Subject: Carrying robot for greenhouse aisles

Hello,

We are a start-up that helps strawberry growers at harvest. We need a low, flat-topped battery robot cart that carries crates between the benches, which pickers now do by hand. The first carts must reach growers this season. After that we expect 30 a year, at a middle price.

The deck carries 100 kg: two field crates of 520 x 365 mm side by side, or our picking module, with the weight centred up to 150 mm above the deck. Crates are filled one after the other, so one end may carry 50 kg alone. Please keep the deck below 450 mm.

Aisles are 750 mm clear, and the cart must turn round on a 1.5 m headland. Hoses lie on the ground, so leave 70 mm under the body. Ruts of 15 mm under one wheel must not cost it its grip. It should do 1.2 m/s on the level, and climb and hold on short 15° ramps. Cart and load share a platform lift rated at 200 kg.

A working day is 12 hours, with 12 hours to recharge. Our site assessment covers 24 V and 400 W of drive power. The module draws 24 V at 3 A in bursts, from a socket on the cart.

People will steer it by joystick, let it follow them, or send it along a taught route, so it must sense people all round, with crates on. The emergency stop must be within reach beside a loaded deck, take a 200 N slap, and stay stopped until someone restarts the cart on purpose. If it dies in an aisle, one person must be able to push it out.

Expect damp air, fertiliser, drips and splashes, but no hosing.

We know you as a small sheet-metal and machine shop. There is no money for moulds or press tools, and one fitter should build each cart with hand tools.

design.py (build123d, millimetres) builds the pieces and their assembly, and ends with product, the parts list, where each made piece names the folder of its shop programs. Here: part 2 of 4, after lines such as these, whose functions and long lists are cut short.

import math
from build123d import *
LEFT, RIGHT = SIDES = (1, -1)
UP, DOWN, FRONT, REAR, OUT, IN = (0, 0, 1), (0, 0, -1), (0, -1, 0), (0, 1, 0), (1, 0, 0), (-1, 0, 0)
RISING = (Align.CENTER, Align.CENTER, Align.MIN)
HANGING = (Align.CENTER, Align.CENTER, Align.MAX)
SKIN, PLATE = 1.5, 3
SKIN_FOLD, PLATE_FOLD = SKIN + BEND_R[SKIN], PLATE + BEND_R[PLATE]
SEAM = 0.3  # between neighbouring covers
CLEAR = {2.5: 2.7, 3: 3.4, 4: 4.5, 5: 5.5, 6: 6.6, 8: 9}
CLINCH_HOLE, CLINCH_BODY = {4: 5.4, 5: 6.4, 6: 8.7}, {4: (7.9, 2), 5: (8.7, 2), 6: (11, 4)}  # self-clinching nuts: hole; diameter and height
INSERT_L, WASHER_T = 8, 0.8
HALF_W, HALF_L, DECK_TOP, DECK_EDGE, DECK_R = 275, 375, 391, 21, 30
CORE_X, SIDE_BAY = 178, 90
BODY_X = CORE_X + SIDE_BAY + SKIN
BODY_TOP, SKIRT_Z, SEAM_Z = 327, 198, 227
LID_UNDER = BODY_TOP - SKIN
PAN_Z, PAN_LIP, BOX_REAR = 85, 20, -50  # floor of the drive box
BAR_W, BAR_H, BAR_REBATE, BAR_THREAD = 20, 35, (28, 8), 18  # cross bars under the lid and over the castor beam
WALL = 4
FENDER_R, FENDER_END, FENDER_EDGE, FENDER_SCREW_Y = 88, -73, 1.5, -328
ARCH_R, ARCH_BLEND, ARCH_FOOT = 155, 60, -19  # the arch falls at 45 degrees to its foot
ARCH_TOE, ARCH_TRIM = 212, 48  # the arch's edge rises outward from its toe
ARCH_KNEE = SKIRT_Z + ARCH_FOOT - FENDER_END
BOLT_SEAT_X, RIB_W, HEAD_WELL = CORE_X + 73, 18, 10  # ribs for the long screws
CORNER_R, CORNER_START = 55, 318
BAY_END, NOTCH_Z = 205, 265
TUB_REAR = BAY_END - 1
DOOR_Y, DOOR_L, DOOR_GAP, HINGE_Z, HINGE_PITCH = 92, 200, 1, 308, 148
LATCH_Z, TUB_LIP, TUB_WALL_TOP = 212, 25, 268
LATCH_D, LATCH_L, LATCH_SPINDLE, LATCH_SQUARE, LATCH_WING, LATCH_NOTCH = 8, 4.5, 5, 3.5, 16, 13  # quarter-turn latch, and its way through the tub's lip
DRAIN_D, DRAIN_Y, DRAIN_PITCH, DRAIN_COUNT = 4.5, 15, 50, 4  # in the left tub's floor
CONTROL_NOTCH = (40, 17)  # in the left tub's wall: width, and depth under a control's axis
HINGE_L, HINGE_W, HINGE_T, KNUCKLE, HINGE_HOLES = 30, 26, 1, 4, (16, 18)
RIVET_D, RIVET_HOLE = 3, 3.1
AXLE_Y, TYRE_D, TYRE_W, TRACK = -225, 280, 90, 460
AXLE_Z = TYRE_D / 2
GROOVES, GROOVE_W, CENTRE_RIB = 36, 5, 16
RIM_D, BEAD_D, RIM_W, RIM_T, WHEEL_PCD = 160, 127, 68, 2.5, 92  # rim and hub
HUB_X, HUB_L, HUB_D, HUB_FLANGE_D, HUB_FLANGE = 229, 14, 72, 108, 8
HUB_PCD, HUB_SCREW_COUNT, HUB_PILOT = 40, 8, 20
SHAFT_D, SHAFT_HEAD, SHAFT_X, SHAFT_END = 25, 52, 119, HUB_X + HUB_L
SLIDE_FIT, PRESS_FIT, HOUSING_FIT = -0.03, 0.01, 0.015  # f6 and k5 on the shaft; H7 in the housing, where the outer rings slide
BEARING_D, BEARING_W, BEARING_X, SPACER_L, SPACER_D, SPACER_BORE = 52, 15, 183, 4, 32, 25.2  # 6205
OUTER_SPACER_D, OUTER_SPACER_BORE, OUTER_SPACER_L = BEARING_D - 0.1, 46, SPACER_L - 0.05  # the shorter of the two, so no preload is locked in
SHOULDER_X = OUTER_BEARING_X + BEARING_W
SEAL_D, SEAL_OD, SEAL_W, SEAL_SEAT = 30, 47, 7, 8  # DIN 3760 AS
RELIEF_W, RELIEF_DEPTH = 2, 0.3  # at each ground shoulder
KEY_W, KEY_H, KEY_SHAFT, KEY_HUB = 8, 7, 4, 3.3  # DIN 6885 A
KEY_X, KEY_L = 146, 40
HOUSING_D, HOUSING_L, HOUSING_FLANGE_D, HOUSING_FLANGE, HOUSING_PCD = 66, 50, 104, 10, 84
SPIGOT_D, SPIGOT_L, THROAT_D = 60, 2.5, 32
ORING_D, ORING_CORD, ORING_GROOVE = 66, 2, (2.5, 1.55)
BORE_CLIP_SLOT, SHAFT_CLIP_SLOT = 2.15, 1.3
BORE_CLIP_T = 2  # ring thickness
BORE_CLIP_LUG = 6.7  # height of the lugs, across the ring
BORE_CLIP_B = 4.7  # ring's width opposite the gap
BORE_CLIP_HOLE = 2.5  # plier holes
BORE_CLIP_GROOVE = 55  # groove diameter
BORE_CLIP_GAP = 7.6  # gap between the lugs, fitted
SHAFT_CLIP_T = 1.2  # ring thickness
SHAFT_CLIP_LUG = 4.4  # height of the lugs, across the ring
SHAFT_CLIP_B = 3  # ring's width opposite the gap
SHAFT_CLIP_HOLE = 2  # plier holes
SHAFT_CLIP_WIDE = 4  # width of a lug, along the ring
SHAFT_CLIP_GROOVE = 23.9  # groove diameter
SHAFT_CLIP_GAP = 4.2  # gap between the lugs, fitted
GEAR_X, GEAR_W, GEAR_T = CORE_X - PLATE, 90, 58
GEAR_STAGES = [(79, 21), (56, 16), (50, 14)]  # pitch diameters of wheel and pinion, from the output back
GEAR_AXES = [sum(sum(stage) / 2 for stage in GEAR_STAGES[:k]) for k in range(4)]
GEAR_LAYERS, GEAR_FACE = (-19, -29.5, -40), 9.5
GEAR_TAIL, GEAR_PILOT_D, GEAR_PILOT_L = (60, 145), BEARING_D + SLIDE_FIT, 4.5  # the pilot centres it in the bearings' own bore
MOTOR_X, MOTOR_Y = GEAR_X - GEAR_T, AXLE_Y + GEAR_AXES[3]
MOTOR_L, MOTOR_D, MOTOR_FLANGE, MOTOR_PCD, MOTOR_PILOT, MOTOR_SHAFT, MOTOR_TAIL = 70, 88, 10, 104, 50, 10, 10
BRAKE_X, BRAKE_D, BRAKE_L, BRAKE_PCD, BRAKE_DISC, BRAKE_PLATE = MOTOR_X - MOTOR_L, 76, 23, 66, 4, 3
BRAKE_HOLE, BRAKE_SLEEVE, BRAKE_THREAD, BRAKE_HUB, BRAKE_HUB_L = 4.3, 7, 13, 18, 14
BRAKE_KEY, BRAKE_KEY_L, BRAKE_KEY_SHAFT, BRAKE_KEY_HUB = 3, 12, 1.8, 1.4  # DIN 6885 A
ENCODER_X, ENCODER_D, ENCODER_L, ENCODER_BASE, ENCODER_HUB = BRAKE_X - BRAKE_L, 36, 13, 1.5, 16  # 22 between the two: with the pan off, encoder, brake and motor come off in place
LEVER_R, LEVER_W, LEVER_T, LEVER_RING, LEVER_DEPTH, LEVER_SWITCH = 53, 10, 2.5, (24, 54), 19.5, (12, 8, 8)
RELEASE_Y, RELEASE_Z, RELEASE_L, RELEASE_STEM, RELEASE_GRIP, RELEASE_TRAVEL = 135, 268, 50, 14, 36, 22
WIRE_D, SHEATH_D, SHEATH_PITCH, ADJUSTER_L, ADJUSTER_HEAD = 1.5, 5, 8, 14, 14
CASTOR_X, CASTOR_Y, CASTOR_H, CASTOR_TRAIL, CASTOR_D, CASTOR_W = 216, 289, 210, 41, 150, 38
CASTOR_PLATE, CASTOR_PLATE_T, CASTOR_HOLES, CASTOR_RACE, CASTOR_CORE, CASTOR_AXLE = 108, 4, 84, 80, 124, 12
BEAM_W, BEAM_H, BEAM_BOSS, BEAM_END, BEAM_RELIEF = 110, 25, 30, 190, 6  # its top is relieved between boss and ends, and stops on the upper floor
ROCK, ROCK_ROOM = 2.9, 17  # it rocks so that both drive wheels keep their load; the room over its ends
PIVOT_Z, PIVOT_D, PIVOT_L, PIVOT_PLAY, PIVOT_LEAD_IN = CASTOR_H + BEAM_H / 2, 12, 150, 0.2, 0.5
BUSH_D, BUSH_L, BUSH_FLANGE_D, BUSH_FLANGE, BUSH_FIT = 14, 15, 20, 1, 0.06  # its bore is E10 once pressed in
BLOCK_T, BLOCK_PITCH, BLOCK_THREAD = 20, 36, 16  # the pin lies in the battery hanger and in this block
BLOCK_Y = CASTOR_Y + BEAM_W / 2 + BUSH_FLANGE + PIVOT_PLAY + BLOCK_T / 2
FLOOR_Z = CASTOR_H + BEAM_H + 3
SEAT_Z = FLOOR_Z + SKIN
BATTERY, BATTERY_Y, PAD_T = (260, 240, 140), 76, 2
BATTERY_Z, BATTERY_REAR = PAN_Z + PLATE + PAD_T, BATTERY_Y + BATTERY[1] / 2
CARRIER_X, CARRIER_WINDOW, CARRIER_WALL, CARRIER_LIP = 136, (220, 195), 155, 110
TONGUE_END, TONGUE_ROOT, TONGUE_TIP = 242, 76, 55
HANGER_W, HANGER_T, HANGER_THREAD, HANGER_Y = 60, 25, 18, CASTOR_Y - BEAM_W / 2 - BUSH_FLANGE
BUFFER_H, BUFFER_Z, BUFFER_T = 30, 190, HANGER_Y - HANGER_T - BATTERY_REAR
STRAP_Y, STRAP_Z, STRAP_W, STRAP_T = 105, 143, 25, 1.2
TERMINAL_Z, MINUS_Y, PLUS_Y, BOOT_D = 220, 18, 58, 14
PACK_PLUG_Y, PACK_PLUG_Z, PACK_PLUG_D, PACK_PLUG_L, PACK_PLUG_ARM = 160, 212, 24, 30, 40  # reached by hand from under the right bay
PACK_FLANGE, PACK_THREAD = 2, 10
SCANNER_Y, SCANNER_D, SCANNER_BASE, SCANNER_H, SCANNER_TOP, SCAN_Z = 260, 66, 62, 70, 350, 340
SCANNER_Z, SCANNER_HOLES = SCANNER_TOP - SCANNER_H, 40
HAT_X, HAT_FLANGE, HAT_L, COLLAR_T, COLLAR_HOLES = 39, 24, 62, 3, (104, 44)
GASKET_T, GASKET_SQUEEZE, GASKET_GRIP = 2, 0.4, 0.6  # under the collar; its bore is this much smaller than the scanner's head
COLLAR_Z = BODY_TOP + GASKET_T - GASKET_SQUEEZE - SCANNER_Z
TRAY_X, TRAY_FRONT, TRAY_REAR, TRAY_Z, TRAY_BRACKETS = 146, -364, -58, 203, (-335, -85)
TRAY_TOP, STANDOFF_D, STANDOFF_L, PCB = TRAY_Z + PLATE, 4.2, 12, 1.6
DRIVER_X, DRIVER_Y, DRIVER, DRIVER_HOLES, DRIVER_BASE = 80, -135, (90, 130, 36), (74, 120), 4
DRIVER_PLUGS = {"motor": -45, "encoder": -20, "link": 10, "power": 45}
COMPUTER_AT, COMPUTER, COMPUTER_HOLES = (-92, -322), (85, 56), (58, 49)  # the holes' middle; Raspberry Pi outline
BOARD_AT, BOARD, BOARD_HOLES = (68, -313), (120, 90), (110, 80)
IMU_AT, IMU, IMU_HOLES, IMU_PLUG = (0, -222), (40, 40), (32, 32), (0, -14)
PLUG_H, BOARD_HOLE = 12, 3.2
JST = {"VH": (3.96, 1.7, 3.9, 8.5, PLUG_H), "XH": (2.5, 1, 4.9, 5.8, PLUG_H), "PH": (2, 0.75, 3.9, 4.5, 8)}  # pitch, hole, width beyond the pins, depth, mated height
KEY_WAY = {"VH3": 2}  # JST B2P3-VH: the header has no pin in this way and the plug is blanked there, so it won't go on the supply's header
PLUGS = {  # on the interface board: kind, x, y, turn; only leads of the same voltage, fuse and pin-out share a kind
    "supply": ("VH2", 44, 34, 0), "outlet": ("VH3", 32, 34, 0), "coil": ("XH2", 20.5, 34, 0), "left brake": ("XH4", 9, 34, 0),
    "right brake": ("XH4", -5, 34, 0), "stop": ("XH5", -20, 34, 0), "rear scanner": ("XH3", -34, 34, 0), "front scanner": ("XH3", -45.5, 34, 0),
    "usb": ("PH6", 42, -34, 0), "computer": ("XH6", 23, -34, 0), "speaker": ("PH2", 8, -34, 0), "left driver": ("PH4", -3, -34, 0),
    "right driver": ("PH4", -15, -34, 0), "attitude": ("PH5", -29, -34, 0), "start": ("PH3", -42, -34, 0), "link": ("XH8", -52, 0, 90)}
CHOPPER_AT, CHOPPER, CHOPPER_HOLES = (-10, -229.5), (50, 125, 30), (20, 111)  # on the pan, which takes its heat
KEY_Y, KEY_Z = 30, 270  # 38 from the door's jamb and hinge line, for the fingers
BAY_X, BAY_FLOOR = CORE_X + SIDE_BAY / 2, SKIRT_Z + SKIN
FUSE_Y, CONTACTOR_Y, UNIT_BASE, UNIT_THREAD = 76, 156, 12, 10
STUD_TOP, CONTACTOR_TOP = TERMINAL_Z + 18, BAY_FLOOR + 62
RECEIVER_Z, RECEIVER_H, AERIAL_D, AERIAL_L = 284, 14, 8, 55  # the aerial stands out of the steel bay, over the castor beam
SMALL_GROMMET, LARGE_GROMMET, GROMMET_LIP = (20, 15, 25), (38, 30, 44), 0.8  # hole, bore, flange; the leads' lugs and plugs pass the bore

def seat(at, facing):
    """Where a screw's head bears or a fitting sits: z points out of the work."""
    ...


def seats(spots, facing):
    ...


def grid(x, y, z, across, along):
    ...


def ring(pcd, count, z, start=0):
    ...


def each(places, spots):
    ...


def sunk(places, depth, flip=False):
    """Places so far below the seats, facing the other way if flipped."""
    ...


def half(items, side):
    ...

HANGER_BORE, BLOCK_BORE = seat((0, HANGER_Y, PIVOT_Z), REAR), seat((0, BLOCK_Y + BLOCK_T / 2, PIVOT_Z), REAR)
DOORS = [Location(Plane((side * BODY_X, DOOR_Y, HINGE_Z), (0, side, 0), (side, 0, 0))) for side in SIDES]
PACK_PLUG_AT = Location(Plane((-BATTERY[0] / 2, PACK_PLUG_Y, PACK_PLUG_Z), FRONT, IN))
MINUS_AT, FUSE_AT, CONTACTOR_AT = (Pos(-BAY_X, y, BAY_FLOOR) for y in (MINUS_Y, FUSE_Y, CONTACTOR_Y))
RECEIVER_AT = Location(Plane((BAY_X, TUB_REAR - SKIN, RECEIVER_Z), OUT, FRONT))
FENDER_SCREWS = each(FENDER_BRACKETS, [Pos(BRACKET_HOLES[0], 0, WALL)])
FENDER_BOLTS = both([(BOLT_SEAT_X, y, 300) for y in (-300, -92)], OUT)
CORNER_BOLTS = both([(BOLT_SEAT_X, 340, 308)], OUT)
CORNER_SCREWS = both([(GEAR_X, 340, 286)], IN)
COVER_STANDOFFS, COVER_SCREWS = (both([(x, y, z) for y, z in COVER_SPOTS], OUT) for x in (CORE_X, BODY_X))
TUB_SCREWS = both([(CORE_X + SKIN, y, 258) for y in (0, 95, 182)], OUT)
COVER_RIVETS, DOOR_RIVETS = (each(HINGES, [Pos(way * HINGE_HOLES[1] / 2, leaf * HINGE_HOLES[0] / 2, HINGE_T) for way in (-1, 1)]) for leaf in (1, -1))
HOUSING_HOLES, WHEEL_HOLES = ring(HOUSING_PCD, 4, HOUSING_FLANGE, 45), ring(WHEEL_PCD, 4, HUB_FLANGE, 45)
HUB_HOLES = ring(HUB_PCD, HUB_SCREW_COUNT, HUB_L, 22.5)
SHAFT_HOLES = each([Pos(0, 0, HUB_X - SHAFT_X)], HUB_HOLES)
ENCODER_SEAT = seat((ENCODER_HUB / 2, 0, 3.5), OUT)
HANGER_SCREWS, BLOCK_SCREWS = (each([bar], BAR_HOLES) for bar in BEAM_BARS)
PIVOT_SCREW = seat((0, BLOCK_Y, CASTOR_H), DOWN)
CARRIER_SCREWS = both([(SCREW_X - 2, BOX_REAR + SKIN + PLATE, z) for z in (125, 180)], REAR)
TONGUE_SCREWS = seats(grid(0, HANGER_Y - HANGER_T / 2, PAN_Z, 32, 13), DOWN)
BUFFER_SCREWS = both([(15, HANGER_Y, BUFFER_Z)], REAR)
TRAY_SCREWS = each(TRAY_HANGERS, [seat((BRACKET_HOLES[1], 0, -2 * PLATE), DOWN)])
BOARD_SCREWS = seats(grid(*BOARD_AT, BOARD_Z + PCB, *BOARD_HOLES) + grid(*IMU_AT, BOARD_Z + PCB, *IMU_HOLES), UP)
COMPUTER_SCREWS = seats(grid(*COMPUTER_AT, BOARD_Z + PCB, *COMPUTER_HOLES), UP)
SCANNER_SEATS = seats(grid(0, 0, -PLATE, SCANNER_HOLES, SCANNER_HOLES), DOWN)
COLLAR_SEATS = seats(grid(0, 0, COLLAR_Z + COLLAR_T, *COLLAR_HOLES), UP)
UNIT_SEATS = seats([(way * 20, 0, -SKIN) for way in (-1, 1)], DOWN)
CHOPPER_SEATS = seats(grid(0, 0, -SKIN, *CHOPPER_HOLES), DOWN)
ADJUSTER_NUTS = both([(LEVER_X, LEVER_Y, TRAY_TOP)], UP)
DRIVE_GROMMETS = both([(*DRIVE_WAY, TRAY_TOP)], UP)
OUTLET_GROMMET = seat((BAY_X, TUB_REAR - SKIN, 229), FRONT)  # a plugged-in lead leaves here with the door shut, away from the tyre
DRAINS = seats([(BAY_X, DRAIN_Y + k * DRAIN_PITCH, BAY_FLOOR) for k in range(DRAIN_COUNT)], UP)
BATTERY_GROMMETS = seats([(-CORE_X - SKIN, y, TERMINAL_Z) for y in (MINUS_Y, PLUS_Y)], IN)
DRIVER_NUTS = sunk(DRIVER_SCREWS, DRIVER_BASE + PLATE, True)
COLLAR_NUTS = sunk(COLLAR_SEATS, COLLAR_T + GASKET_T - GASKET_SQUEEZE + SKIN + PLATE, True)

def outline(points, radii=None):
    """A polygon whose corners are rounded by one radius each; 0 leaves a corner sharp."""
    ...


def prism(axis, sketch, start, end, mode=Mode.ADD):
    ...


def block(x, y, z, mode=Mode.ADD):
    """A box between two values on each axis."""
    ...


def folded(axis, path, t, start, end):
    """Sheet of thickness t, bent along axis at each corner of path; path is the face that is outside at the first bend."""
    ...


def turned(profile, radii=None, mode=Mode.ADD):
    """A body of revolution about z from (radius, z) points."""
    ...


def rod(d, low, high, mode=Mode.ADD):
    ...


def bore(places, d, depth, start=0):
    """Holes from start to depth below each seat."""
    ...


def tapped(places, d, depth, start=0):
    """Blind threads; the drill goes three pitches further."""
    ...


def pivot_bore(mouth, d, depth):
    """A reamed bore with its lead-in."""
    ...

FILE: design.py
def make_beam_block():
    """Holds the rear end of the beam's pin, with a set screw."""
    with BuildPart() as support:
        block((-HANGER_W / 2, HANGER_W / 2), (BLOCK_Y - BLOCK_T / 2, BLOCK_Y + BLOCK_T / 2), (CASTOR_H, FLOOR_Z))
        pivot_bore(BLOCK_BORE, PIVOT_D, BLOCK_T)
        tapped(sunk(BLOCK_SCREWS, BAR_H + SKIN), 6, BLOCK_THREAD)
        bore([PIVOT_SCREW], 5, BEAM_H / 2)
    return support.part


def make_battery_carrier():
    ear, top = BOX_REAR + SKIN, SKIRT_Z - 2
    front, rear, x = ear + PLATE_FOLD, BATTERY_REAR, CARRIER_X
    with BuildPart() as carrier:
        folded("y", [(-x, top), (-x, PAN_Z), (x, PAN_Z), (x, top)], PLATE, front, rear)
        tongue = [(-TONGUE_ROOT, rear), (TONGUE_ROOT, rear), (TONGUE_ROOT, rear + 8), (TONGUE_TIP, TONGUE_END), (-TONGUE_TIP, TONGUE_END), (-TONGUE_ROOT, rear + 8)]
        prism("z", outline(tongue, [0, 0, 0, 6, 6]), PAN_Z, PAN_Z + PLATE)
        cut = [(-5, top + 1), (-20, CARRIER_LIP), (45, CARRIER_LIP), (45, CARRIER_WALL), (rear + 1, CARRIER_WALL), (rear + 1, top + 1)]
        prism("x", outline(cut, [0, 4, 4, 4]), -x, x, Mode.SUBTRACT)
        for side in SIDES:
            inner = side * (x - PLATE)
            folded("z", [(inner, front + 5), (inner, ear), (side * (GEAR_X - 1), ear)], PLATE, CARRIER_LIP, top - 2)
        with BuildSketch(Plane.XY.offset(PAN_Z)):
            with Locations((0, BATTERY_Y)):
                RectangleRounded(*CARRIER_WINDOW, 12)
        extrude(amount=PLATE, mode=Mode.SUBTRACT)
        with BuildSketch(Plane.YZ):
            with Locations((STRAP_Y, STRAP_Z)):
                Rectangle(STRAP_W + 0.6, 4)
            with Locations((rear - 10, STRAP_Z - 14)):
                SlotOverall(STRAP_W + 6, 4, rotation=90)
        extrude(amount=x, both=True, mode=Mode.SUBTRACT)
        bore(CARRIER_SCREWS, CLEAR[5], PLATE)
        bore(TONGUE_SCREWS, CLEAR[5], PLATE)
    return carrier.part


def make_battery_pad():
    with BuildPart() as pad:
        with BuildSketch():
            RectangleRounded(BATTERY[0] - 6, BATTERY[1] - 10, 5)
            RectangleRounded(*CARRIER_WINDOW, 12, mode=Mode.SUBTRACT)
        extrude(amount=PAD_T)
    return pad.part


def make_battery_hanger():
    """Hangs under a cross bar, and holds the front end of the beam's pin and the carrier's tongue."""
    with BuildPart() as hanger:
        block((-HANGER_W / 2, HANGER_W / 2), (HANGER_Y - HANGER_T, HANGER_Y), (PAN_Z + PLATE, FLOOR_Z))
        pivot_bore(HANGER_BORE, PIVOT_D, HANGER_T)
        tapped(sunk(HANGER_SCREWS, BAR_H + SKIN), 6, BLOCK_THREAD)
        bore(BUFFER_SCREWS, CLEAR[4], HANGER_T)
        tapped(TONGUE_SCREWS, 5, HANGER_THREAD)
    return hanger.part


def make_battery_buffer():
    with BuildPart() as buffer:
        with BuildSketch():
            RectangleRounded(HANGER_W, BUFFER_H, 4)
            with Locations(*[(place.position.X, 0) for place in BUFFER_SCREWS]):
                Circle(2, mode=Mode.SUBTRACT)  # M4
        extrude(amount=BUFFER_T)
    return buffer.part


def make_electronics_plate():
    with BuildPart() as plate:
        with BuildSketch(Plane.XY.offset(TRAY_Z)):
            with Locations((0, (TRAY_FRONT + TRAY_REAR) / 2)):
                RectangleRounded(2 * TRAY_X, TRAY_REAR - TRAY_FRONT, 4)
        extrude(amount=PLATE)
        bore(TRAY_SCREWS, CLEAR[5], PLATE)
        bore(DRIVER_NUTS, CLINCH_HOLE[4], PLATE)
        bore(ADJUSTER_NUTS, CLINCH_HOLE[6], PLATE)
        bore(BOARD_SCREWS + COMPUTER_SCREWS, STANDOFF_D, STANDOFF_L + PCB)
        bore(DRIVE_GROMMETS, LARGE_GROMMET[0], PLATE)
    return plate.part


def make_scanner_bracket():
    """A hat under the lid; the scanner stands on z = 0."""
    top, x = LID_UNDER - SCANNER_Z, HAT_X
    with BuildPart() as hat:
        path = [(-x - HAT_FLANGE, top), (-x + PLATE, top), (-x + PLATE, 0)]
        folded("y", path + [(-x, z) for x, z in path[::-1]], PLATE, -HAT_L / 2, HAT_L / 2)
        bore(SCANNER_SEATS, CLEAR[3], PLATE)
        bore(COLLAR_NUTS, CLINCH_HOLE[4], PLATE)
    return hat.part


def collar_outline(d):
    with BuildSketch() as sketch:
        with Locations((0, 6)):
            RectangleRounded(COLLAR_HOLES[0] + 16, SCANNER_D + 22, 10)
        Circle(d / 2, mode=Mode.SUBTRACT)
    return sketch.sketch


def make_scanner_collar():
    with BuildPart() as collar:
        prism("z", collar_outline(SCANNER_D + 2 * SEAM), COLLAR_Z, COLLAR_Z + COLLAR_T)
        chamfer(collar.edges().group_by(Axis.Z)[-1], 1)
        bore(COLLAR_SEATS, CLEAR[4], COLLAR_T)
    return collar.part


def make_scanner_gasket():
    """Lies on the lid at z = 0 and grips the scanner's head."""
    with BuildPart() as gasket:
        prism("z", collar_outline(SCANNER_D - GASKET_GRIP), 0, GASKET_T)
        bore(seats(grid(0, 0, GASKET_T, *COLLAR_HOLES), UP), CLEAR[4], GASKET_T)
    return gasket.part


def pin_row(kind):
    """The pins of a JST header about its middle, and the size of their holes."""
    count, (pitch, hole, *_) = int(kind[2]), JST[kind[:2]]
    return [Pos((k - (count - 1) / 2) * pitch, 0, 0) for k in range(count) if k + 1 != KEY_WAY.get(kind)], hole


def circuit_board(size, holes, plugs):
    with BuildPart() as board:
        with BuildSketch():
            Rectangle(*size)
            with GridLocations(*holes, 2, 2):
                Circle(BOARD_HOLE / 2, mode=Mode.SUBTRACT)
        extrude(amount=PCB)
        for kind, x, y, turn in plugs:
            pins, hole = pin_row(kind)
            bore(each([Location((x, y, PCB), (0, 0, turn))], pins), hole, PCB)
    return board.part


def make_interface_board():
    return circuit_board(BOARD, BOARD_HOLES, PLUGS.values())


def make_attitude_board():
    return circuit_board(IMU, IMU_HOLES, [(PLUGS["attitude"][0], *IMU_PLUG, 0)])


# ---------------------------------------------------------------- fenders and side bays


def corner_shell(way, radius, start, low, bolts):
    """A left corner of the body at the front (way -1) or rear: a top and a skirt, open towards the side plate, with a rib for each long screw."""
    nose, x, far, near = way * HALF_L, BODY_X - WALL, way * (HALF_L - WALL), start - way
    with BuildPart() as room:
        prism("z", outline([(CORE_X - 1, far), (x, far), (x, near), (CORE_X - 1, near)], [0, radius - WALL]), low, BODY_TOP - WALL)
        for _, y, z in (bolt.position for bolt in bolts):
            block((0, BODY_X), (y - RIB_W / 2, y + RIB_W / 2), (z - RIB_W / 2, BODY_TOP), Mode.SUBTRACT)
    with BuildPart() as shell:
        prism("z", outline([(CORE_X, nose), (BODY_X, nose), (BODY_X, start), (CORE_X, start)], [0, radius]), low, BODY_TOP)
        rim = shell.edges().group_by(Axis.Z)[-1].filter_by(lambda e: e.center().X > CORE_X + 0.5 and abs(e.center().Y - start) > 0.5)
        chamfer(rim, FENDER_EDGE)
        add(room.part, mode=Mode.SUBTRACT)
        bore(bolts, CLEAR[5], BOLT_SEAT_X - CORE_X)
        bore(bolts, HEAD_WELL, 0, BOLT_SEAT_X - BODY_X)
    return shell.part


def fender(side):
    crown = AXLE_Z + ARCH_R
    with BuildPart() as shell:
        add(corner_shell(-1, FENDER_R, FENDER_END - SEAM, SKIRT_Z, half(FENDER_BOLTS, LEFT)))
        with BuildSketch(Plane.YZ.offset(CORE_X)):
            with Locations((AXLE_Y, AXLE_Z)):
                Circle(ARCH_R)
                Rectangle(2 * ARCH_R, 2 * ARCH_R, align=(Align.MAX, Align.CENTER), mode=Mode.INTERSECT)
            add(outline([(AXLE_Y, crown), (ARCH_FOOT - crown + SKIRT_Z, crown), (ARCH_FOOT, SKIRT_Z), (AXLE_Y, SKIRT_Z)], [0, ARCH_BLEND]))
        extrude(amount=BODY_X, mode=Mode.SUBTRACT)
        rise = (BODY_X - ARCH_TOE) * math.tan(math.radians(ARCH_TRIM))
        toe = outline([(ARCH_TOE, SKIRT_Z), (BODY_X, SKIRT_Z), (BODY_X, SKIRT_Z + rise)])
        prism("y", toe, -HALF_L, AXLE_Y, Mode.SUBTRACT)  # blunts the arch where it runs out of the wall
        bore(half(FENDER_SCREWS, LEFT), CLEAR[5], WALL)
        if side == RIGHT:
            mirror(about=Plane.YZ, mode=Mode.REPLACE)
    with BuildPart() as lengthwise:  # along x, as it lies on the printer's bed
        add(shell.part, rotation=(0, 0, 90))
    return lengthwise.part


def make_left_fender():
    return fender(LEFT)


def make_right_fender():
    return fender(RIGHT)


def rear_corner(side):
    screw, start = half(CORNER_SCREWS, LEFT), CORNER_START + SEAM
    _, y, z = screw[0].position
    with BuildPart() as shell:
        add(corner_shell(1, CORNER_R, start, SEAM_Z, half(CORNER_BOLTS, LEFT)))
        block((CORE_X, CORE_X + 14), (y - RIB_W / 2, y + RIB_W / 2), (z - RIB_W / 2, CORNER_BOLTS[0].position.Z - RIB_W / 2))  # boss for the insert
        block((CORE_X, BODY_X), (start, CASTOR_Y + BEAM_W / 2 + 3), (SEAM_Z, CASTOR_H + BEAM_H + ROCK_ROOM), Mode.SUBTRACT)  # room for the castor beam
        bore(screw, 6, PLATE + INSERT_L + 2)
        if side == RIGHT:
            mirror(about=Plane.YZ, mode=Mode.REPLACE)
    return shell.part


def make_left_rear_corner():
    return rear_corner(LEFT)


def make_right_rear_corner():
    return rear_corner(RIGHT)


def side_cover(side):
    faces, jamb = (side * CORE_X, side * BODY_X), DOOR_L / 2 + DOOR_GAP
    with BuildPart() as cover:
        folded("y", [(side * (CORE_X + SEAM), BODY_TOP), (side * BODY_X, BODY_TOP), (side * BODY_X, SKIRT_Z)], SKIN, FENDER_END, CORNER_START)
        prism("x", outline([(FENDER_END, SKIRT_Z), (FENDER_END, ARCH_KNEE), (ARCH_FOOT, SKIRT_Z)]), *faces, Mode.SUBTRACT)
        block(faces, (DOOR_Y - jamb, DOOR_Y + jamb), (SKIRT_Z, HINGE_Z + DOOR_GAP / 2), Mode.SUBTRACT)
        block(faces, (BAY_END, CORNER_START), (SKIRT_Z, NOTCH_Z), Mode.SUBTRACT)  # over the castor beam
        bore(half(COVER_SCREWS, side), CLEAR[5], SKIN)
        bore(half(COVER_RIVETS, side), RIVET_HOLE, HINGE_T + SKIN)
    return cover.part


def make_left_side_cover():
    return side_cover(LEFT)


def make_right_side_cover():
    return side_cover(RIGHT)


def notch(y, low, width, radius, *faces):
    """Open upward, in a wall between two faces."""
    prism("x", outline([(y - width / 2, low), (y + width / 2, low), (y + width / 2, BODY_TOP), (y - width / 2, BODY_TOP)], [radius] * 2), *faces, Mode.SUBTRACT)


def side_tub(side):
    """The floor and end walls of a side bay, with a tall flange for the side plate and a lip for the door."""
    inner, outer, top = side * CORE_X, side * (BODY_X - SKIN), BODY_TOP - SKIN_FOLD - SEAM
    rear, first, last = TUB_REAR, ARCH_FOOT + 7, BAY_END - 9
    with BuildPart() as tub:
        folded("x", [(FENDER_END, top), (FENDER_END, ARCH_KNEE), (ARCH_FOOT, SKIRT_Z), (rear, SKIRT_Z), (rear, top)], SKIN, inner + side * SEAM, outer - side * SEAM)
        for x, way, height in ((inner, side, TUB_WALL_TOP), (outer, -side, SKIRT_Z + TUB_LIP)):
            block((x, x + way * (SKIN_FOLD + 1)), (first - 2, last + 2), (SKIRT_Z, BAY_FLOOR), Mode.SUBTRACT)  # bend reliefs
            folded("y", [(x + way * 8, SKIRT_Z), (x, SKIRT_Z), (x, height)], SKIN, first, last)
        ear = [(first, SKIRT_Z + 8), (first, SEAT_Z + 10), (first - 40, SEAT_Z + 10), (first - 40, SKIRT_Z + 38), (first - 10, SKIRT_Z + 8)]
        prism("x", outline(ear), inner, inner + side * SKIN)
        bore(half(TUB_SCREWS, side), CLEAR[5], SKIN)
        notch(DOOR_Y, LATCH_Z - LATCH_NOTCH / 2, LATCH_NOTCH, LATCH_NOTCH / 2 - 0.5, outer, outer - side * SKIN)
        bore(each([RECEIVER_AT] if side == LEFT else [MINUS_AT, FUSE_AT, CONTACTOR_AT], UNIT_SEATS), CLEAR[4], SKIN)
        if side == LEFT:
            bore([RECEIVER_AT], AERIAL_D + 1, SKIN)
            bore([OUTLET_GROMMET], LARGE_GROMMET[0], SKIN)
            bore(DRAINS, DRAIN_D, SKIN)
            for y, z in ((KEY_Y, KEY_Z), (RELEASE_Y, RELEASE_Z)):
                notch(y, z - CONTROL_NOTCH[1], CONTROL_NOTCH[0], 6, inner, inner + SKIN)
        else:
            bore(BATTERY_GROMMETS, SMALL_GROMMET[0], SKIN)
    return tub.part


def make_left_side_tub():
    return side_tub(LEFT)


def make_right_side_tub():
    return side_tub(RIGHT)


def make_door():
    """Its outer face is z = 0 and its hinge line the x axis."""
    with BuildPart() as door:
        with BuildSketch():
            with Locations((0, -DOOR_GAP / 2)):
                RectangleRounded(DOOR_L, HINGE_Z - SKIRT_Z - DOOR_GAP / 2, 2, align=(Align.CENTER, Align.MAX))
        extrude(amount=-SKIN)
        bore([DOORS[0].inverse() * place for place in half(DOOR_RIVETS, LEFT)], RIVET_HOLE, HINGE_T + SKIN)
        bore([Pos(0, LATCH_Z - HINGE_Z, 0)], LATCH_D + 0.2, SKIN)
    return door.part


# ---------------------------------------------------------------- bearing unit and hub


def housing_profile():
    """Radius and height of the spigot side, the barrel side and the bores; the flange seats on the side plate at z = 0."""
    shoulder, seal, rim = SHOULDER_X - CORE_X, SHOULDER_X - CORE_X + SEAL_SEAT, HOUSING_FLANGE
    r, flange, barrel, spigot = (BEARING_D + HOUSING_FIT) / 2, HOUSING_FLANGE_D / 2, HOUSING_D / 2, SPIGOT_D / 2
    return ([(spigot - 0.5, -SPIGOT_L), (spigot, 0.5 - SPIGOT_L), (spigot, 0), (flange - 0.5, 0), (flange, 0.5)],
            [(barrel - 2, HOUSING_L), (barrel, HOUSING_L - 2), (barrel, rim), (flange - 0.5, rim), (flange, rim - 0.5)],
            [(r + 0.8, -SPIGOT_L), (r, 0.8 - SPIGOT_L), (r, shoulder), (SEAL_OD / 2 + 0.4, shoulder), (SEAL_OD / 2, shoulder + 1), (SEAL_OD / 2, seal),
             (THROAT_D / 2, seal), (THROAT_D / 2, HOUSING_L)])

def make_bearing_housing():
    (spigot, barrel, bores), clip = housing_profile(), BEARING_X - CORE_X
    with BuildPart() as housing:
        turned(spigot + barrel[::-1] + bores[::-1])
        rod(BORE_CLIP_GROOVE, clip - BORE_CLIP_SLOT, clip, Mode.SUBTRACT)
        with BuildSketch():
            Circle((ORING_D + ORING_GROOVE[0]) / 2)
            Circle((ORING_D - ORING_GROOVE[0]) / 2, mode=Mode.SUBTRACT)
        extrude(amount=ORING_GROOVE[1], mode=Mode.SUBTRACT)
        bore(HOUSING_HOLES, CLEAR[8], HOUSING_FLANGE)
    return housing.part


def shaft_profile():
    """Radius and distance from the inner end: the shank up to the head's back, and the head from its pilot inward."""
    slide, fit, track, head, pilot = (SHAFT_D + SLIDE_FIT) / 2, (SHAFT_D + PRESS_FIT) / 2, SEAL_D / 2, SHAFT_HEAD / 2, (HUB_PILOT + SLIDE_FIT) / 2
    groove = lambda r, end, width: [(r, end - width), (r, end)]
    clip, face = BEARING_X - SHAFT_CLIP_SLOT, HUB_X + HUB_FLANGE
    shank = [(slide - 1, SHAFT_X), (slide, SHAFT_X + 1), (slide, clip), *groove(SHAFT_CLIP_GROOVE / 2, BEARING_X, SHAFT_CLIP_SLOT),
             (fit, BEARING_X), (fit, SHOULDER_X - RELIEF_W), *groove(SHAFT_D / 2 - RELIEF_DEPTH, SHOULDER_X, RELIEF_W), (track - 0.6, SHOULDER_X),
             (track, SHOULDER_X + 1.6), (track, HUB_X - RELIEF_W), *groove(track - RELIEF_DEPTH, HUB_X, RELIEF_W), (head - 0.5, HUB_X), (head, HUB_X + 0.5)]
    end = [(pilot - 1, SHAFT_END), (pilot, SHAFT_END - 1), (pilot, face), (head - 0.5, face), (head, face - 0.5)]
    return ([(r, x - SHAFT_X) for r, x in steps] for steps in (shank, end))


def make_wheel_shaft():
    shank, end = shaft_profile()
    with BuildPart() as shaft:
        turned([(0, 0), *shank, *end[::-1], (0, SHAFT_END - SHAFT_X)])
        with BuildSketch(Plane.XZ.offset(-SHAFT_D / 2)):
            with Locations((0, KEY_X - SHAFT_X)):
                SlotOverall(KEY_L, KEY_W, rotation=90)
        extrude(amount=KEY_SHAFT, mode=Mode.SUBTRACT)
        bore(SHAFT_HOLES, 5, HUB_L)
    return shaft.part


def make_bearing_spacer():
    """Between the inner rings, centred by the shaft."""
    with BuildPart() as spacer:
        rod(SPACER_D, 0, SPACER_L)
        rod(SPACER_BORE, 0, SPACER_L, Mode.SUBTRACT)
    return spacer.part


def make_outer_spacer():
    """Between the outer rings, centred by the housing."""
    with BuildPart() as spacer:
        rod(OUTER_SPACER_D, 0, OUTER_SPACER_L)
        rod(OUTER_SPACER_BORE, 0, OUTER_SPACER_L, Mode.SUBTRACT)
    return spacer.part


def hub_profile():
    """Radius and height of the flange's back, the boss, and the bores from the back; the well takes the shaft's head."""
    r, flange, boss, well = HUB_PILOT / 2, HUB_FLANGE_D / 2, HUB_D / 2, SHAFT_HEAD / 2 + 0.2
    return ([(flange - 0.5, 0), (flange, 0.5)],
            [(boss - 1, HUB_L), (boss, HUB_L - 1), (boss, HUB_FLANGE), (flange - 0.5, HUB_FLANGE), (flange, HUB_FLANGE - 0.5)],
            [(well + 0.5, 0), (well, 0.5), (well, HUB_FLANGE), (r + 0.5, HUB_FLANGE), (r, HUB_FLANGE + 0.5), (r, HUB_L)])


def make_hub():
    back, boss, bores = hub_profile()
    with BuildPart() as hub:
        turned(back + boss[::-1] + bores[::-1])
        bore(WHEEL_HOLES, 8, HUB_FLANGE)
        bore(HUB_HOLES, CLEAR[5], HUB_L)
    return hub.part


# ---------------------------------------------------------------- bought: wheels


def make_tyre():
    r, w, bead, heel = TYRE_D / 2, TYRE_W / 2, BEAD_D / 2, RIM_W / 2
    tread = [(RIM_D / 2 + 0.5, heel), (89, w - 4), (103, w), (120, w - 3), (132, w - 13), (r - 2, 18)]
    with BuildPart() as groove:  # from the centre rib over the shoulder
        with BuildSketch(Plane.YZ.offset(100)):
            SlotArc(Edge.make_three_point_arc((-1, (CENTRE_RIB + GROOVE_W) / 2), (1.5, 22), (-7, w + 2)), GROOVE_W)
        extrude(amount=r - 95)
        prism("y", outline([(95, 0), (r - 5, 0), (r - 7.5, 22), (r - 14, w - 12), (119, w - 5), (108, w + 1), (95, w + 10)]), -14, 14, Mode.SUBTRACT)
    with BuildPart() as tyre:
        with BuildSketch(Plane.XZ):
            with BuildLine():
                Spline(*tread, (r, 0), *[(a, -b) for a, b in tread[::-1]])
                Polyline(tread[0], (bead, heel), (bead, -heel), (tread[0][0], -heel))
            make_face()
            add(outline([(bead, heel - 10), (82, heel - 9), (104, w - 8), (r - 14, 22), (r - 14, -22), (104, 8 - w), (82, 9 - heel), (bead, 10 - heel)],
                        [0, 15, 12, 20, 20, 12, 15]), mode=Mode.SUBTRACT)
        revolve(axis=Axis.Z)
        with Locations(*[Rot(0, 0, 180 * k / GROOVES) * Rot(180 * (k % 2), 0, 0) for k in range(2 * GROOVES)]):
            add(groove.part, mode=Mode.SUBTRACT)
    return tyre.part


def make_rim():
    """Two pressed halves, back to back; z = 0 is the tyre's middle."""
    disc, bead, heel, lip, pilot = HUB_X + HUB_FLANGE + RIM_T - TRACK / 2, BEAD_D / 2, RIM_W / 2, RIM_D / 2, HUB_D / 2 + 0.1
    with BuildPart() as rim:
        for way in (-1, 1):
            turned([(pilot, disc), (bead, disc), (bead, way * heel), (lip - 3, way * heel), (lip, way * (heel + 4)), (lip - 2, way * (heel + 5.5)),
                    (lip - 4.5, way * (heel + RIM_T)), (bead - RIM_T, way * (heel + RIM_T)), (bead - RIM_T, disc + way * RIM_T), (pilot, disc + way * RIM_T)],
                   [0, 0, 0, 0, 0, 0, 0, 2.5, 3])
        bore(ring(WHEEL_PCD, 4, disc + RIM_T, 45), CLEAR[8], 2 * RIM_T)
        with Locations(*ring(WHEEL_PCD + 10, 4, disc + RIM_T)):
            Cylinder(5, 4, align=RISING)  # the bolts that hold the halves together
        with Locations(Rot(0, 0, 22) * Location((bead - 1, 0, disc + 13), (0, -70, 0))):
            Cylinder(3.5, 18, align=RISING)  # valve
        turned([(bead, -heel), (bead + 9, -heel), (bead + 9, heel), (bead, heel)], mode=Mode.SUBTRACT)
    return rim.part


def make_castor_plate():
    with BuildPart() as plate:
        with BuildSketch():
            RectangleRounded(CASTOR_PLATE, CASTOR_PLATE, 10)
            with GridLocations(CASTOR_HOLES, CASTOR_HOLES, 2, 2):
                Circle(CLEAR[8] / 2, mode=Mode.SUBTRACT)
        extrude(amount=-CASTOR_PLATE_T)
        turned([(10.05, -CASTOR_PLATE_T), (CASTOR_RACE / 2, -CASTOR_PLATE_T), (CASTOR_RACE / 2, -14), (10.05, -14)], [0, 0, 4])
        rod(30.1, -9, -3, Mode.SUBTRACT)
    return plate.part


def make_castor_fork():
    axle, inside = CASTOR_D / 2 - CASTOR_H, CASTOR_W / 2 + 4
    with BuildPart() as fork:
        turned([(0, -3.1), (15, -3.1), (15, -8.95), (10, -8.95), (10, -14), (42, -14), (42, -26), (0, -26)], [0, 0, 0, 0, 0, 3, 5])
        leg = [(-34, -24), (34, -24), (46, -62), (CASTOR_TRAIL + 20, axle - 18), (CASTOR_TRAIL - 14, axle - 18), (-24, -72)]
        for side in SIDES:
            prism("x", outline(leg, [0, 0, 30, 14, 14, 30]), side * inside, side * (inside + PLATE))
        block((-inside, inside), (-36, -33), (-52, -24))
        prism("x", outline([(-34, -50), (-26, -50), (-26, -70), (-44, -74), (-78, -56), (-96, -56), (-96, -52), (-76, -52), (-44, -66)]), -15, 15)  # brake lever, released
        with Locations(Location((0, -28, -62), (0, 90, 0))):
            Cylinder(4, 2 * inside + 16)
        with Locations(Location((0, CASTOR_TRAIL, axle), (0, 90, 0))):
            Cylinder(CASTOR_AXLE / 2, 2 * inside + 2 * PLATE)
        for side in SIDES:
            with BuildSketch(Plane.YZ.offset(side * (inside + PLATE))):
                with Locations((CASTOR_TRAIL, axle)):
                    RegularPolygon(9.8, 6)
            extrude(amount=side * 6)
    return fork.part


def make_castor_core():
    r, w, bore_r = CASTOR_CORE / 2, CASTOR_W / 2, CASTOR_AXLE / 2 + 0.05
    with BuildPart() as core:
        side = [(bore_r, w + 3.8), (14, w + 3.8), (16, w), (38, w), (40, w - 2), (r - 4, w - 2), (r - 3, w), (r, w), (r, 6), (r + 3, 4)]
        turned(side + [(a, -b) for a, b in side[::-1]])
    return core.part


def make_castor_tread():
    r, w, core = CASTOR_D / 2, CASTOR_W / 2, CASTOR_CORE / 2
    with BuildPart() as tread:
        turned([(core, -w), (r, -w), (r, w), (core, w), (core, 6), (core + 3, 4), (core + 3, -4), (core, -6)], [0, 10, 10])
    return tread.part


def make_pivot_pin():
    with BuildPart() as pin:
        rod(PIVOT_D + SLIDE_FIT, -PIVOT_L / 2, PIVOT_L / 2)
        chamfer(pin.edges().filter_by(GeomType.CIRCLE), 1)
    return pin.part


def make_pivot_bush():
    """Its flange seats on the beam at z = 0."""
    r, out, end = (PIVOT_D + BUSH_FIT) / 2, BUSH_D / 2, BUSH_FLANGE - BUSH_L
    with BuildPart() as bush:
        turned([(r, end), (out - 0.45, end), (out, end + 0.8), (out, 0), (BUSH_FLANGE_D / 2, 0), (BUSH_FLANGE_D / 2, BUSH_FLANGE), (r + 0.3, BUSH_FLANGE), (r, BUSH_FLANGE - 0.3)])
    return bush.part


# ---------------------------------------------------------------- bought: drive

GEAR_JOURNALS = (40, 12, 10, 13.8)


def make_gearbox_case():
    """Flat hollow-shaft gearhead: its output face is z = 0, the motor sits on its back, behind the output."""
    motor, pilot, mouth = Location((0, GEAR_AXES[3], -GEAR_T), (0, 180, 0)), GEAR_PILOT_D / 2, GEAR_JOURNALS[0] / 2 + 1
    with BuildPart() as case:
        with BuildSketch():
            with Locations((0, GEAR_AXES[3] / 2)):
                RectangleRounded(GEAR_W, GEAR_AXES[3] + GEAR_W, 6)
        extrude(amount=-GEAR_T)
        turned([(mouth, 0), (pilot, 0), (pilot, GEAR_PILOT_L - 0.5), (pilot - 0.5, GEAR_PILOT_L), (mouth, GEAR_PILOT_L)])
        for y, d, journal in zip(GEAR_AXES, [wheel for wheel, _ in GEAR_STAGES] + [GEAR_STAGES[2][1]], GEAR_JOURNALS):
            bore([Pos(0, y, 0)], d + 2, 50, 18)
            bore([Pos(0, y, 0)], journal + 0.1, *((GEAR_T, 0) if y == 0 else (55.1, 11.9)))
        bore([motor], MOTOR_PILOT + 0.1, 2.2)
        bore([motor], MOTOR_SHAFT + 1, 4)
        bore(ring(HOUSING_PCD, 4, 0, 45) + [Pos(way * GEAR_TAIL[0] / 2, GEAR_TAIL[1], 0) for way in (-1, 1)], 8, 16)
        bore(each([motor], ring(MOTOR_PCD, 4, 0, 45)), 6, 14)
    return case.part


def gear_blank(stage, pinion):
    """The pitch cylinder of a stage's wheel or pinion."""
    rod(GEAR_STAGES[stage][pinion] - 0.2, GEAR_LAYERS[stage] - GEAR_FACE, GEAR_LAYERS[stage])


def make_gearbox_output():
    with BuildPart() as output:
        rod(GEAR_JOURNALS[0], 0.5 - GEAR_T, -0.5)
        gear_blank(0, False)
        rod(GEAR_JOURNALS[0] + 4, -49.95, -18.05)
        rod(SHAFT_D, -GEAR_T, 0, Mode.SUBTRACT)
        block((-KEY_W / 2, KEY_W / 2), (0, SHAFT_D / 2 + KEY_HUB), (-GEAR_T, 0), Mode.SUBTRACT)
    return output.part


def countershaft(k):
    with BuildPart() as shaft:
        rod(GEAR_JOURNALS[k], -55, -12)
        gear_blank(k - 1, True)
        gear_blank(k, False)
    return shaft.part


def make_gearbox_slow_shaft():
    return countershaft(1)


def make_gearbox_fast_shaft():
    return countershaft(2)


def make_gearbox_pinion():
    with BuildPart() as pinion:
        rod(GEAR_JOURNALS[3], -55, -12)
        with BuildSketch(Plane.XY.offset(-55)):
            Circle(MOTOR_SHAFT / 2)
            with Locations((0, MOTOR_SHAFT - 1)):
                Rectangle(MOTOR_SHAFT, MOTOR_SHAFT, mode=Mode.SUBTRACT)
        extrude(amount=16, mode=Mode.SUBTRACT)
    return pinion.part


def make_motor_stator():
    """Its mounting face is z = 0, its shaft points to -z and its lead leaves at -y."""
    with BuildPart() as stator:
        with BuildSketch():
            RectangleRounded(GEAR_W, GEAR_W, 6)
        extrude(amount=MOTOR_FLANGE)
        fins = [(r, z + dz) for z in range(16, 60, 8) for r, dz in ((MOTOR_D / 2, 0), (MOTOR_D / 2 - 3, 0), (MOTOR_D / 2 - 3, 4), (MOTOR_D / 2, 4))]
        turned([(0, -2), (MOTOR_PILOT / 2, -2), (MOTOR_PILOT / 2, 1), (MOTOR_D / 2, 1), *fins, (MOTOR_D / 2, MOTOR_L - 3), (MOTOR_D / 2 - 3, MOTOR_L), (0, MOTOR_L)])
        with Locations(Location((0, 2 - MOTOR_D / 2, MOTOR_X - DRIVER_X), (90, 0, 0))):
            Cylinder(6, 9, align=RISING)  # cable gland
        rod(42, 13, 57, Mode.SUBTRACT)
        rod(MOTOR_SHAFT + 0.1, -2, 13, Mode.SUBTRACT)
        rod(MOTOR_TAIL + 0.1, 57, MOTOR_L, Mode.SUBTRACT)
        bore(ring(MOTOR_PCD, 4, MOTOR_FLANGE, 45), CLEAR[6], MOTOR_FLANGE)
        bore(ring(BRAKE_PCD, 3, MOTOR_L, 90), 4, BRAKE_THREAD)
    return stator.part


def make_motor_rotor():
    with BuildPart() as rotor:
        rod(MOTOR_SHAFT, -18, 14)
        rod(41, 15, 55)
        rod(16, 13.05, 56.95)
        rod(MOTOR_TAIL, 56, MOTOR_L + BRAKE_L + 10)
        block((-MOTOR_SHAFT, MOTOR_SHAFT), (MOTOR_SHAFT / 2 - 1, MOTOR_SHAFT), (-18, -2.5), Mode.SUBTRACT)
        with BuildSketch(Plane.XZ.offset(-MOTOR_TAIL / 2)):
            with Locations((0, MOTOR_L + BRAKE_HUB_L / 2)):
                SlotOverall(BRAKE_KEY_L, BRAKE_KEY, rotation=90)
        extrude(amount=BRAKE_KEY_SHAFT, mode=Mode.SUBTRACT)
    return rotor.part


def make_brake_body():
    """Coil, springs and armature, drawn braked; the disc rubs on the motor's iron end shield at z = 0."""
    slot, (wide, out, deep) = (LEVER_DEPTH - LEVER_T / 2 - 0.2, LEVER_DEPTH + LEVER_T / 2 + 0.2), LEVER_SWITCH
    with BuildPart() as body:
        rod(BRAKE_D, BRAKE_DISC + BRAKE_PLATE + 0.15, BRAKE_L)
        rod(BRAKE_D, *slot, Mode.SUBTRACT)
        rod(LEVER_RING[0] - 0.2, *slot)
        rod(BRAKE_D - 1, BRAKE_DISC, BRAKE_DISC + BRAKE_PLATE)
        block((-wide / 2, wide / 2), (-BRAKE_D / 2 - out, -BRAKE_PCD / 2), (slot[0] - deep, slot[0]))  # the lever's switch
        with Locations(*ring(BRAKE_PCD, 3, 0, 90)):
            Cylinder(BRAKE_SLEEVE / 2, BRAKE_L, align=RISING)
        rod(BRAKE_HUB + 1, 0, BRAKE_L, Mode.SUBTRACT)
        bore(ring(BRAKE_PCD, 3, BRAKE_L, 90), BRAKE_HOLE, BRAKE_L)
    return body.part


def make_brake_lever():
    """Turned either way, its ramps lift the armature off the disc; the springs turn it back."""
    with BuildPart() as lever:
        with BuildSketch(Plane.XY.offset(LEVER_DEPTH)):
            Circle(LEVER_RING[1] / 2)
            with Locations((0, -LEVER_R / 2)):
                SlotCenterToCenter(LEVER_R, LEVER_W, rotation=90)
            Circle(LEVER_RING[0] / 2, mode=Mode.SUBTRACT)
            with Locations((0, -LEVER_R)):
                Circle(WIRE_D, mode=Mode.SUBTRACT)  # for the wire's nipple
        extrude(amount=LEVER_T / 2, both=True)
    return lever.part


def make_release_head():
    """A 22 mm panel fitting; both sheaths seat on its back."""
    with BuildPart() as head:
        turned([(0, -RELEASE_L), (10, -RELEASE_L), (10, -13), (11, -13), (11, 0), (14, 0), (14, 2), (13, 3), (0, 3)])
        rod(RELEASE_STEM + 0.2, 6 - RELEASE_L, 3, Mode.SUBTRACT)
        bore([seat((0, way * SHEATH_PITCH / 2, -RELEASE_L), DOWN) for way in (-1, 1)], WIRE_D + 0.7, 6)
    return head.part


def make_release_knob():
    with BuildPart() as knob:
        rod(RELEASE_STEM, 6 - RELEASE_L, 4)
        rod(8, 4, 26)
        with BuildSketch(Plane.XY.offset(24)):
            SlotOverall(RELEASE_GRIP, 12, rotation=90)
        extrude(amount=10)
        fillet(knob.edges().group_by(Axis.Z)[-1], 3)
    return knob.part


def make_cable_adjuster():
    """A hollow M6 screw; its lock nut bears at z = 0 and the sheath seats on its head."""
    with BuildPart() as adjuster:
        rod(6, -ADJUSTER_L, ADJUSTER_HEAD)
        for low, high, flats in ((0, 3, 10), (ADJUSTER_HEAD - 7, ADJUSTER_HEAD, 8)):
            with BuildSketch(Plane.XY.offset(low)):
                RegularPolygon(flats / 2, 6, major_radius=False)
            extrude(amount=high - low)
        rod(WIRE_D + 1.5, -ADJUSTER_L, ADJUSTER_HEAD, Mode.SUBTRACT)
    return adjuster.part


def make_brake_disc():
    with BuildPart() as disc:
        rod(BRAKE_PCD - BRAKE_SLEEVE - 2, 0, BRAKE_DISC)
        rod(BRAKE_HUB, 0, BRAKE_HUB_L)
        rod(MOTOR_TAIL, 0, BRAKE_HUB_L, Mode.SUBTRACT)
        block((-BRAKE_KEY / 2, BRAKE_KEY / 2), (0, MOTOR_TAIL / 2 + BRAKE_KEY_HUB), (0, BRAKE_HUB_L), Mode.SUBTRACT)
    return disc.part


def make_encoder_case():
    with BuildPart() as case:
        rod(BRAKE_D, 0, ENCODER_BASE)
        rod(ENCODER_D, 0, ENCODER_L)
        block((-6, 6), (-BRAKE_D / 2 + 4, 0), (0, ENCODER_L - 2))
        rod(ENCODER_D - 4, ENCODER_BASE, ENCODER_L - 2, Mode.SUBTRACT)
        rod(ENCODER_HUB + 0.5, 0, ENCODER_BASE, Mode.SUBTRACT)
        bore([ENCODER_SEAT], CLEAR[3], 0, -ENCODER_D / 2)  # for the set screw's key
        bore(ring(BRAKE_PCD, 3, ENCODER_BASE, 90), BRAKE_HOLE, ENCODER_BASE)
    return case.part


def make_encoder_disc():
    with BuildPart() as disc:
        rod(ENCODER_HUB, 0.5, 9)
        rod(ENCODER_D - 6, 6, 7)
        rod(MOTOR_TAIL + 0.02, 0, 9, Mode.SUBTRACT)
        bore([ENCODER_SEAT], 3, ENCODER_HUB / 2)
    return disc.part


def make_bearing_inner():
    with BuildPart() as inner:
        rod(33.6, 0, BEARING_W)
        rod(SHAFT_D, 0, BEARING_W, Mode.SUBTRACT)
    return inner.part


def make_bearing_outer():
    """With its balls and seals."""
    r, w = BEARING_D / 2, BEARING_W
    with BuildPart() as outer:
        turned([(16.85, 0.3), (22, 0.3), (22, 0), (r - 0.5, 0), (r, 0.5), (r, w - 0.5), (r - 0.5, w), (22, w), (22, w - 0.3), (16.85, w - 0.3)])
    return outer.part


def make_shaft_seal():
    """Its air side is z = 0."""
    r, out = SEAL_D / 2, SEAL_OD / 2
    with BuildPart() as seal:
        turned([(out - 0.6, 0), (out, 0.7), (out, SEAL_W - 0.7), (out - 0.6, SEAL_W), (out - 2.3, SEAL_W), (out - 2.3, 2), (r + 2.1, 2), (r + 2.5, 6.6),
                (r + 1.6, 6.6), (r, 5), (r + 1.4, 2), (r, 0.7), (r, 0.3), (r + 1.5, 0)])
    return seal.part


def make_o_ring():
    with BuildPart() as o_ring:
        Torus(ORING_D / 2, ORING_CORD / 2)
    return o_ring.part


def make_bore_clip_ring():
    outer = BORE_CLIP_GROOVE / 2  # it presses on the groove's floor
    reach, across = outer - BORE_CLIP_LUG + BORE_CLIP_HOLE, BORE_CLIP_GAP / 2 + BORE_CLIP_HOLE  # a plier hole from the middle of the ring, and of the gap
    turn = math.asin(across / reach)
    with BuildPart() as ring:
        with BuildSketch() as flat:
            Circle(outer + BORE_CLIP_B)
            with Locations((0, -0.2 * BORE_CLIP_B)):
                Circle(outer - 0.8 * BORE_CLIP_B, mode=Mode.SUBTRACT)  # off centre: the ring thins towards its lugs
            with Locations(Location((0, 0, 0), (0, 0, math.degrees(turn)))):
                with Locations((-BORE_CLIP_GAP / 4, -outer)):
                    Rectangle(2 * BORE_CLIP_HOLE + BORE_CLIP_GAP / 2, 2 * BORE_CLIP_LUG)
            mirror(about=Plane.YZ)
            Circle(outer, mode=Mode.INTERSECT)
            Rectangle(BORE_CLIP_GAP, 2 * outer, align=(Align.CENTER, Align.MAX), mode=Mode.SUBTRACT)
            fillet(flat.vertices(), 0.2 * BORE_CLIP_B)
            with Locations(*[(side * across, -reach * math.cos(turn)) for side in (-1, 1)]):
                Circle(BORE_CLIP_HOLE / 2, mode=Mode.SUBTRACT)  # for the pliers
        extrude(amount=BORE_CLIP_T)
    return ring.part


def make_shaft_clip_ring():
    inner = SHAFT_CLIP_GROOVE / 2  # it sits on the groove's floor
    across = SHAFT_CLIP_GAP / 2 + SHAFT_CLIP_WIDE / 2  # from the middle to a plier hole
    with BuildPart() as ring:
        with BuildSketch() as flat:
            with Locations((0, 0.2 * SHAFT_CLIP_B)):
                Circle(inner + 0.8 * SHAFT_CLIP_B)  # off centre: the ring thins towards its lugs
            with Locations((-across, -0.6 * inner), (across, -0.6 * inner)):
                Rectangle(SHAFT_CLIP_WIDE, inner + SHAFT_CLIP_LUG, align=(Align.CENTER, Align.MAX))
            Circle(inner + SHAFT_CLIP_LUG, mode=Mode.INTERSECT)
            Circle(inner, mode=Mode.SUBTRACT)
            Rectangle(SHAFT_CLIP_GAP, inner + 2 * SHAFT_CLIP_LUG, align=(Align.CENTER, Align.MAX), mode=Mode.SUBTRACT)
            fillet(flat.vertices(), 0.15 * SHAFT_CLIP_B)
            down = math.sqrt((inner + SHAFT_CLIP_LUG - SHAFT_CLIP_HOLE) ** 2 - across**2)
            with Locations((-across, -down), (across, -down)):
                Circle(SHAFT_CLIP_HOLE / 2, mode=Mode.SUBTRACT)  # for the pliers
        extrude(amount=SHAFT_CLIP_T)
    return ring.part


def make_key(width, height, length):
    with BuildPart() as key:
        with BuildSketch():
            SlotOverall(length, width)
        extrude(amount=height)
    return key.part


# ---------------------------------------------------------------- bought: electrics


def make_battery():
    w, length, h = BATTERY
    with BuildPart() as battery:
        with BuildSketch():
            RectangleRounded(w, length, 8)
        extrude(amount=h)
        fillet(battery.edges().group_by(Axis.Z)[-1], 2)
        with Locations(Pos(0, -BATTERY_Y, -BATTERY_Z) * PACK_PLUG_AT):  # socket with sunk contacts
            rod(PACK_PLUG_D + 6, 0, PACK_FLANGE)
            rod(PACK_PLUG_D, PACK_FLANGE, PACK_FLANGE + PACK_THREAD)
    return battery.part


def make_battery_plug():
    """Its locking ring screws on the pack's socket; both leads leave along +x."""
    r, seated = PACK_PLUG_D / 2, PACK_FLANGE + PACK_THREAD
    with BuildPart() as plug:
        turned([(r, PACK_FLANGE + 1), (r + 3, PACK_FLANGE + 1), (r + 3, seated + 2), (r, seated + 2), (r, PACK_PLUG_L), (0, PACK_PLUG_L), (0, seated), (r, seated)], [0, 1, 1, 0, 4])
        with Locations(Location((0, 0, PACK_PLUG_L - 9), (0, 90, 0))):
            Cylinder(7, PACK_PLUG_ARM, align=RISING)
    return plug.part


def make_brake_chopper():
    """Switch and resistor, potted in one ribbed case; the lead leaves at -x."""
    w, length, h = CHOPPER
    with BuildPart() as chopper:
        Box(w, length, h, align=RISING)
        with Locations((0, 0, h)), GridLocations(8, 0, 5, 1):
            Box(4, length, 10, mode=Mode.SUBTRACT)
        bore(CHOPPER_SEATS, 4, SKIN + UNIT_THREAD)
    return chopper.part


def make_battery_strap():
    """Over the battery, out through the carrier's slots and back onto itself."""
    top, low, x, t, lap = BATTERY_Z + BATTERY[2], STRAP_Z + 2, BATTERY[0] / 2, STRAP_T, CARRIER_WALL + 12
    outside = [(x + t, top + t), (x + t, lap + 40), (x + 2 * t, lap + 40), (x + 2 * t, lap), (CARRIER_X + t, CARRIER_WALL + t), (CARRIER_X + t, low - t), (x, low - t), (x, top)]
    eye = [(x + t, low), (CARRIER_X, low), (CARRIER_X, CARRIER_WALL + 0.5), (x + t, lap - 0.5)]
    with BuildPart() as strap:
        prism("y", outline(outside + [(-a, b) for a, b in outside[::-1]]), -STRAP_W / 2, STRAP_W / 2)
        for side in SIDES:
            prism("y", outline([(side * a, b) for a, b in eye]), -STRAP_W / 2, STRAP_W / 2, Mode.SUBTRACT)
    return strap.part


def make_scanner():
    """Square base, round head; its two leads leave at +y."""
    r, window = SCANNER_D / 2, SCAN_Z - SCANNER_Z
    with BuildPart() as scanner:
        with BuildSketch():
            RectangleRounded(SCANNER_BASE, SCANNER_BASE, 5)
        extrude(amount=34)
        turned([(0, 34), (r, 34), (r, window - 6), (r - 3, window - 6), (r - 1, window + 5), (r, window + 5), (r, SCANNER_H), (0, SCANNER_H)], [0, 0, 0, 0, 0, 0, 2])
        with Locations(*seats([(way * 10, SCANNER_BASE / 2, 8) for way in (-1, 1)], REAR)):
            Cylinder(4, 6, align=RISING)
        bore(SCANNER_SEATS, 3, PLATE + 8)
    return scanner.part


def make_motor_driver():
    w, length, h = DRIVER
    with BuildPart() as driver:
        Box(w, length, DRIVER_BASE, align=RISING)
        with BuildSketch(Plane.XY.offset(DRIVER_BASE)):
            RectangleRounded(w - 4, length - 22, 3)
        extrude(amount=h - DRIVER_BASE)
        with Locations(*[(x, 0, h) for x in (-36, -30, -24, 24, 30, 36)]):
            Box(2.5, length - 40, 6, mode=Mode.SUBTRACT)  # cooling grooves
        for y, plug in zip(DRIVER_PLUGS.values(), ((26, 12), (18, 8), (14, 8), (26, 12))):
            with Locations((0, y, h)):
                Box(*plug, 10, align=RISING)  # keyed plugs in their sockets
        bore(seats(grid(0, 0, DRIVER_BASE, *DRIVER_HOLES), UP), CLEAR[4], DRIVER_BASE)
    return driver.part


def make_computer():
    """The origin lies between its four holes; the USB and network sockets face +x."""
    edge = COMPUTER[0] - COMPUTER_HOLES[0] / 2 - 3.5
    with BuildPart() as computer:
        with BuildSketch():
            with Locations((edge - COMPUTER[0] / 2, 0)):
                RectangleRounded(*COMPUTER, 3)
            with GridLocations(*COMPUTER_HOLES, 2, 2):
                Circle(CLEAR[2.5] / 2, mode=Mode.SUBTRACT)
        extrude(amount=PCB)
        for y, w, deep, h in ((-19, 13, 17, 16), (-1, 13, 17, 16), (18, 16, 21, 13.5)):
            block((edge + 2 - deep, edge + 2), (y - w / 2, y + w / 2), (PCB, PCB + h))
        block((-25, 25), (22, 27), (PCB, PCB + PLUG_H))  # pin header with its plugs
        block((-11, 5), (-4, 12), (PCB, PCB + 8))  # processor under its heat sink
        with Locations(*[(x, 4, PCB + 8) for x in (-8, -4.7, -1.3, 2)]):
            Box(1.6, 16, 9, mode=Mode.SUBTRACT)
    return computer.part


def make_plug(kind):
    """A JST board header with its keyed plug."""
    (pins, hole), (_, _, ends, deep, h) = pin_row(kind), JST[kind[:2]]
    w = 2 * pins[-1].position.X + ends
    with BuildPart() as plug:
        Box(w, deep, 0.6 * h, align=RISING)
        Box(w - 1.6, deep - 1.4, h, align=RISING)
        block((-1, 1), (-deep / 2, 0), (0.6 * h, h - 2))
        with Locations(*pins):
            Box(0.62 * hole, 0.62 * hole, 3.4, align=HANGING)
    return plug.part


def bay_unit(length, height):
    """A moulded base that is screwed on through the tub."""
    with BuildSketch() as base:
        RectangleRounded(54, length, 4)
    extrude(base.sketch, amount=height)
    bore(UNIT_SEATS, 4, SKIN + UNIT_THREAD)


def stud(y, low):
    """An M6 terminal with its cable lugs and nut, under a rubber boot."""
    shoulder = STUD_TOP - BAY_FLOOR - 2
    with Locations((0, y, low)):
        Cylinder(BOOT_D / 2, shoulder - low, align=RISING)
    with Locations((0, y, shoulder)):
        Cone(BOOT_D / 2, BOOT_D / 2 - 1, 2, align=RISING)


def make_minus_post():
    with BuildPart() as post:
        bay_unit(22, UNIT_BASE)
        stud(0, UNIT_BASE)
    return post.part


def make_fuse_block():
    with BuildPart() as fuses:
        bay_unit(60, UNIT_BASE)
        for y in (PLUS_Y - FUSE_Y, FUSE_Y - PLUS_Y):
            stud(y, UNIT_BASE)
        Box(12, 22, 24, align=RISING)  # main fuse
        with GridLocations(0, 24, 1, 2), Locations((-18, 0, 0)):
            Box(7, 20, 28, align=RISING)  # branch fuses
    return fuses.part
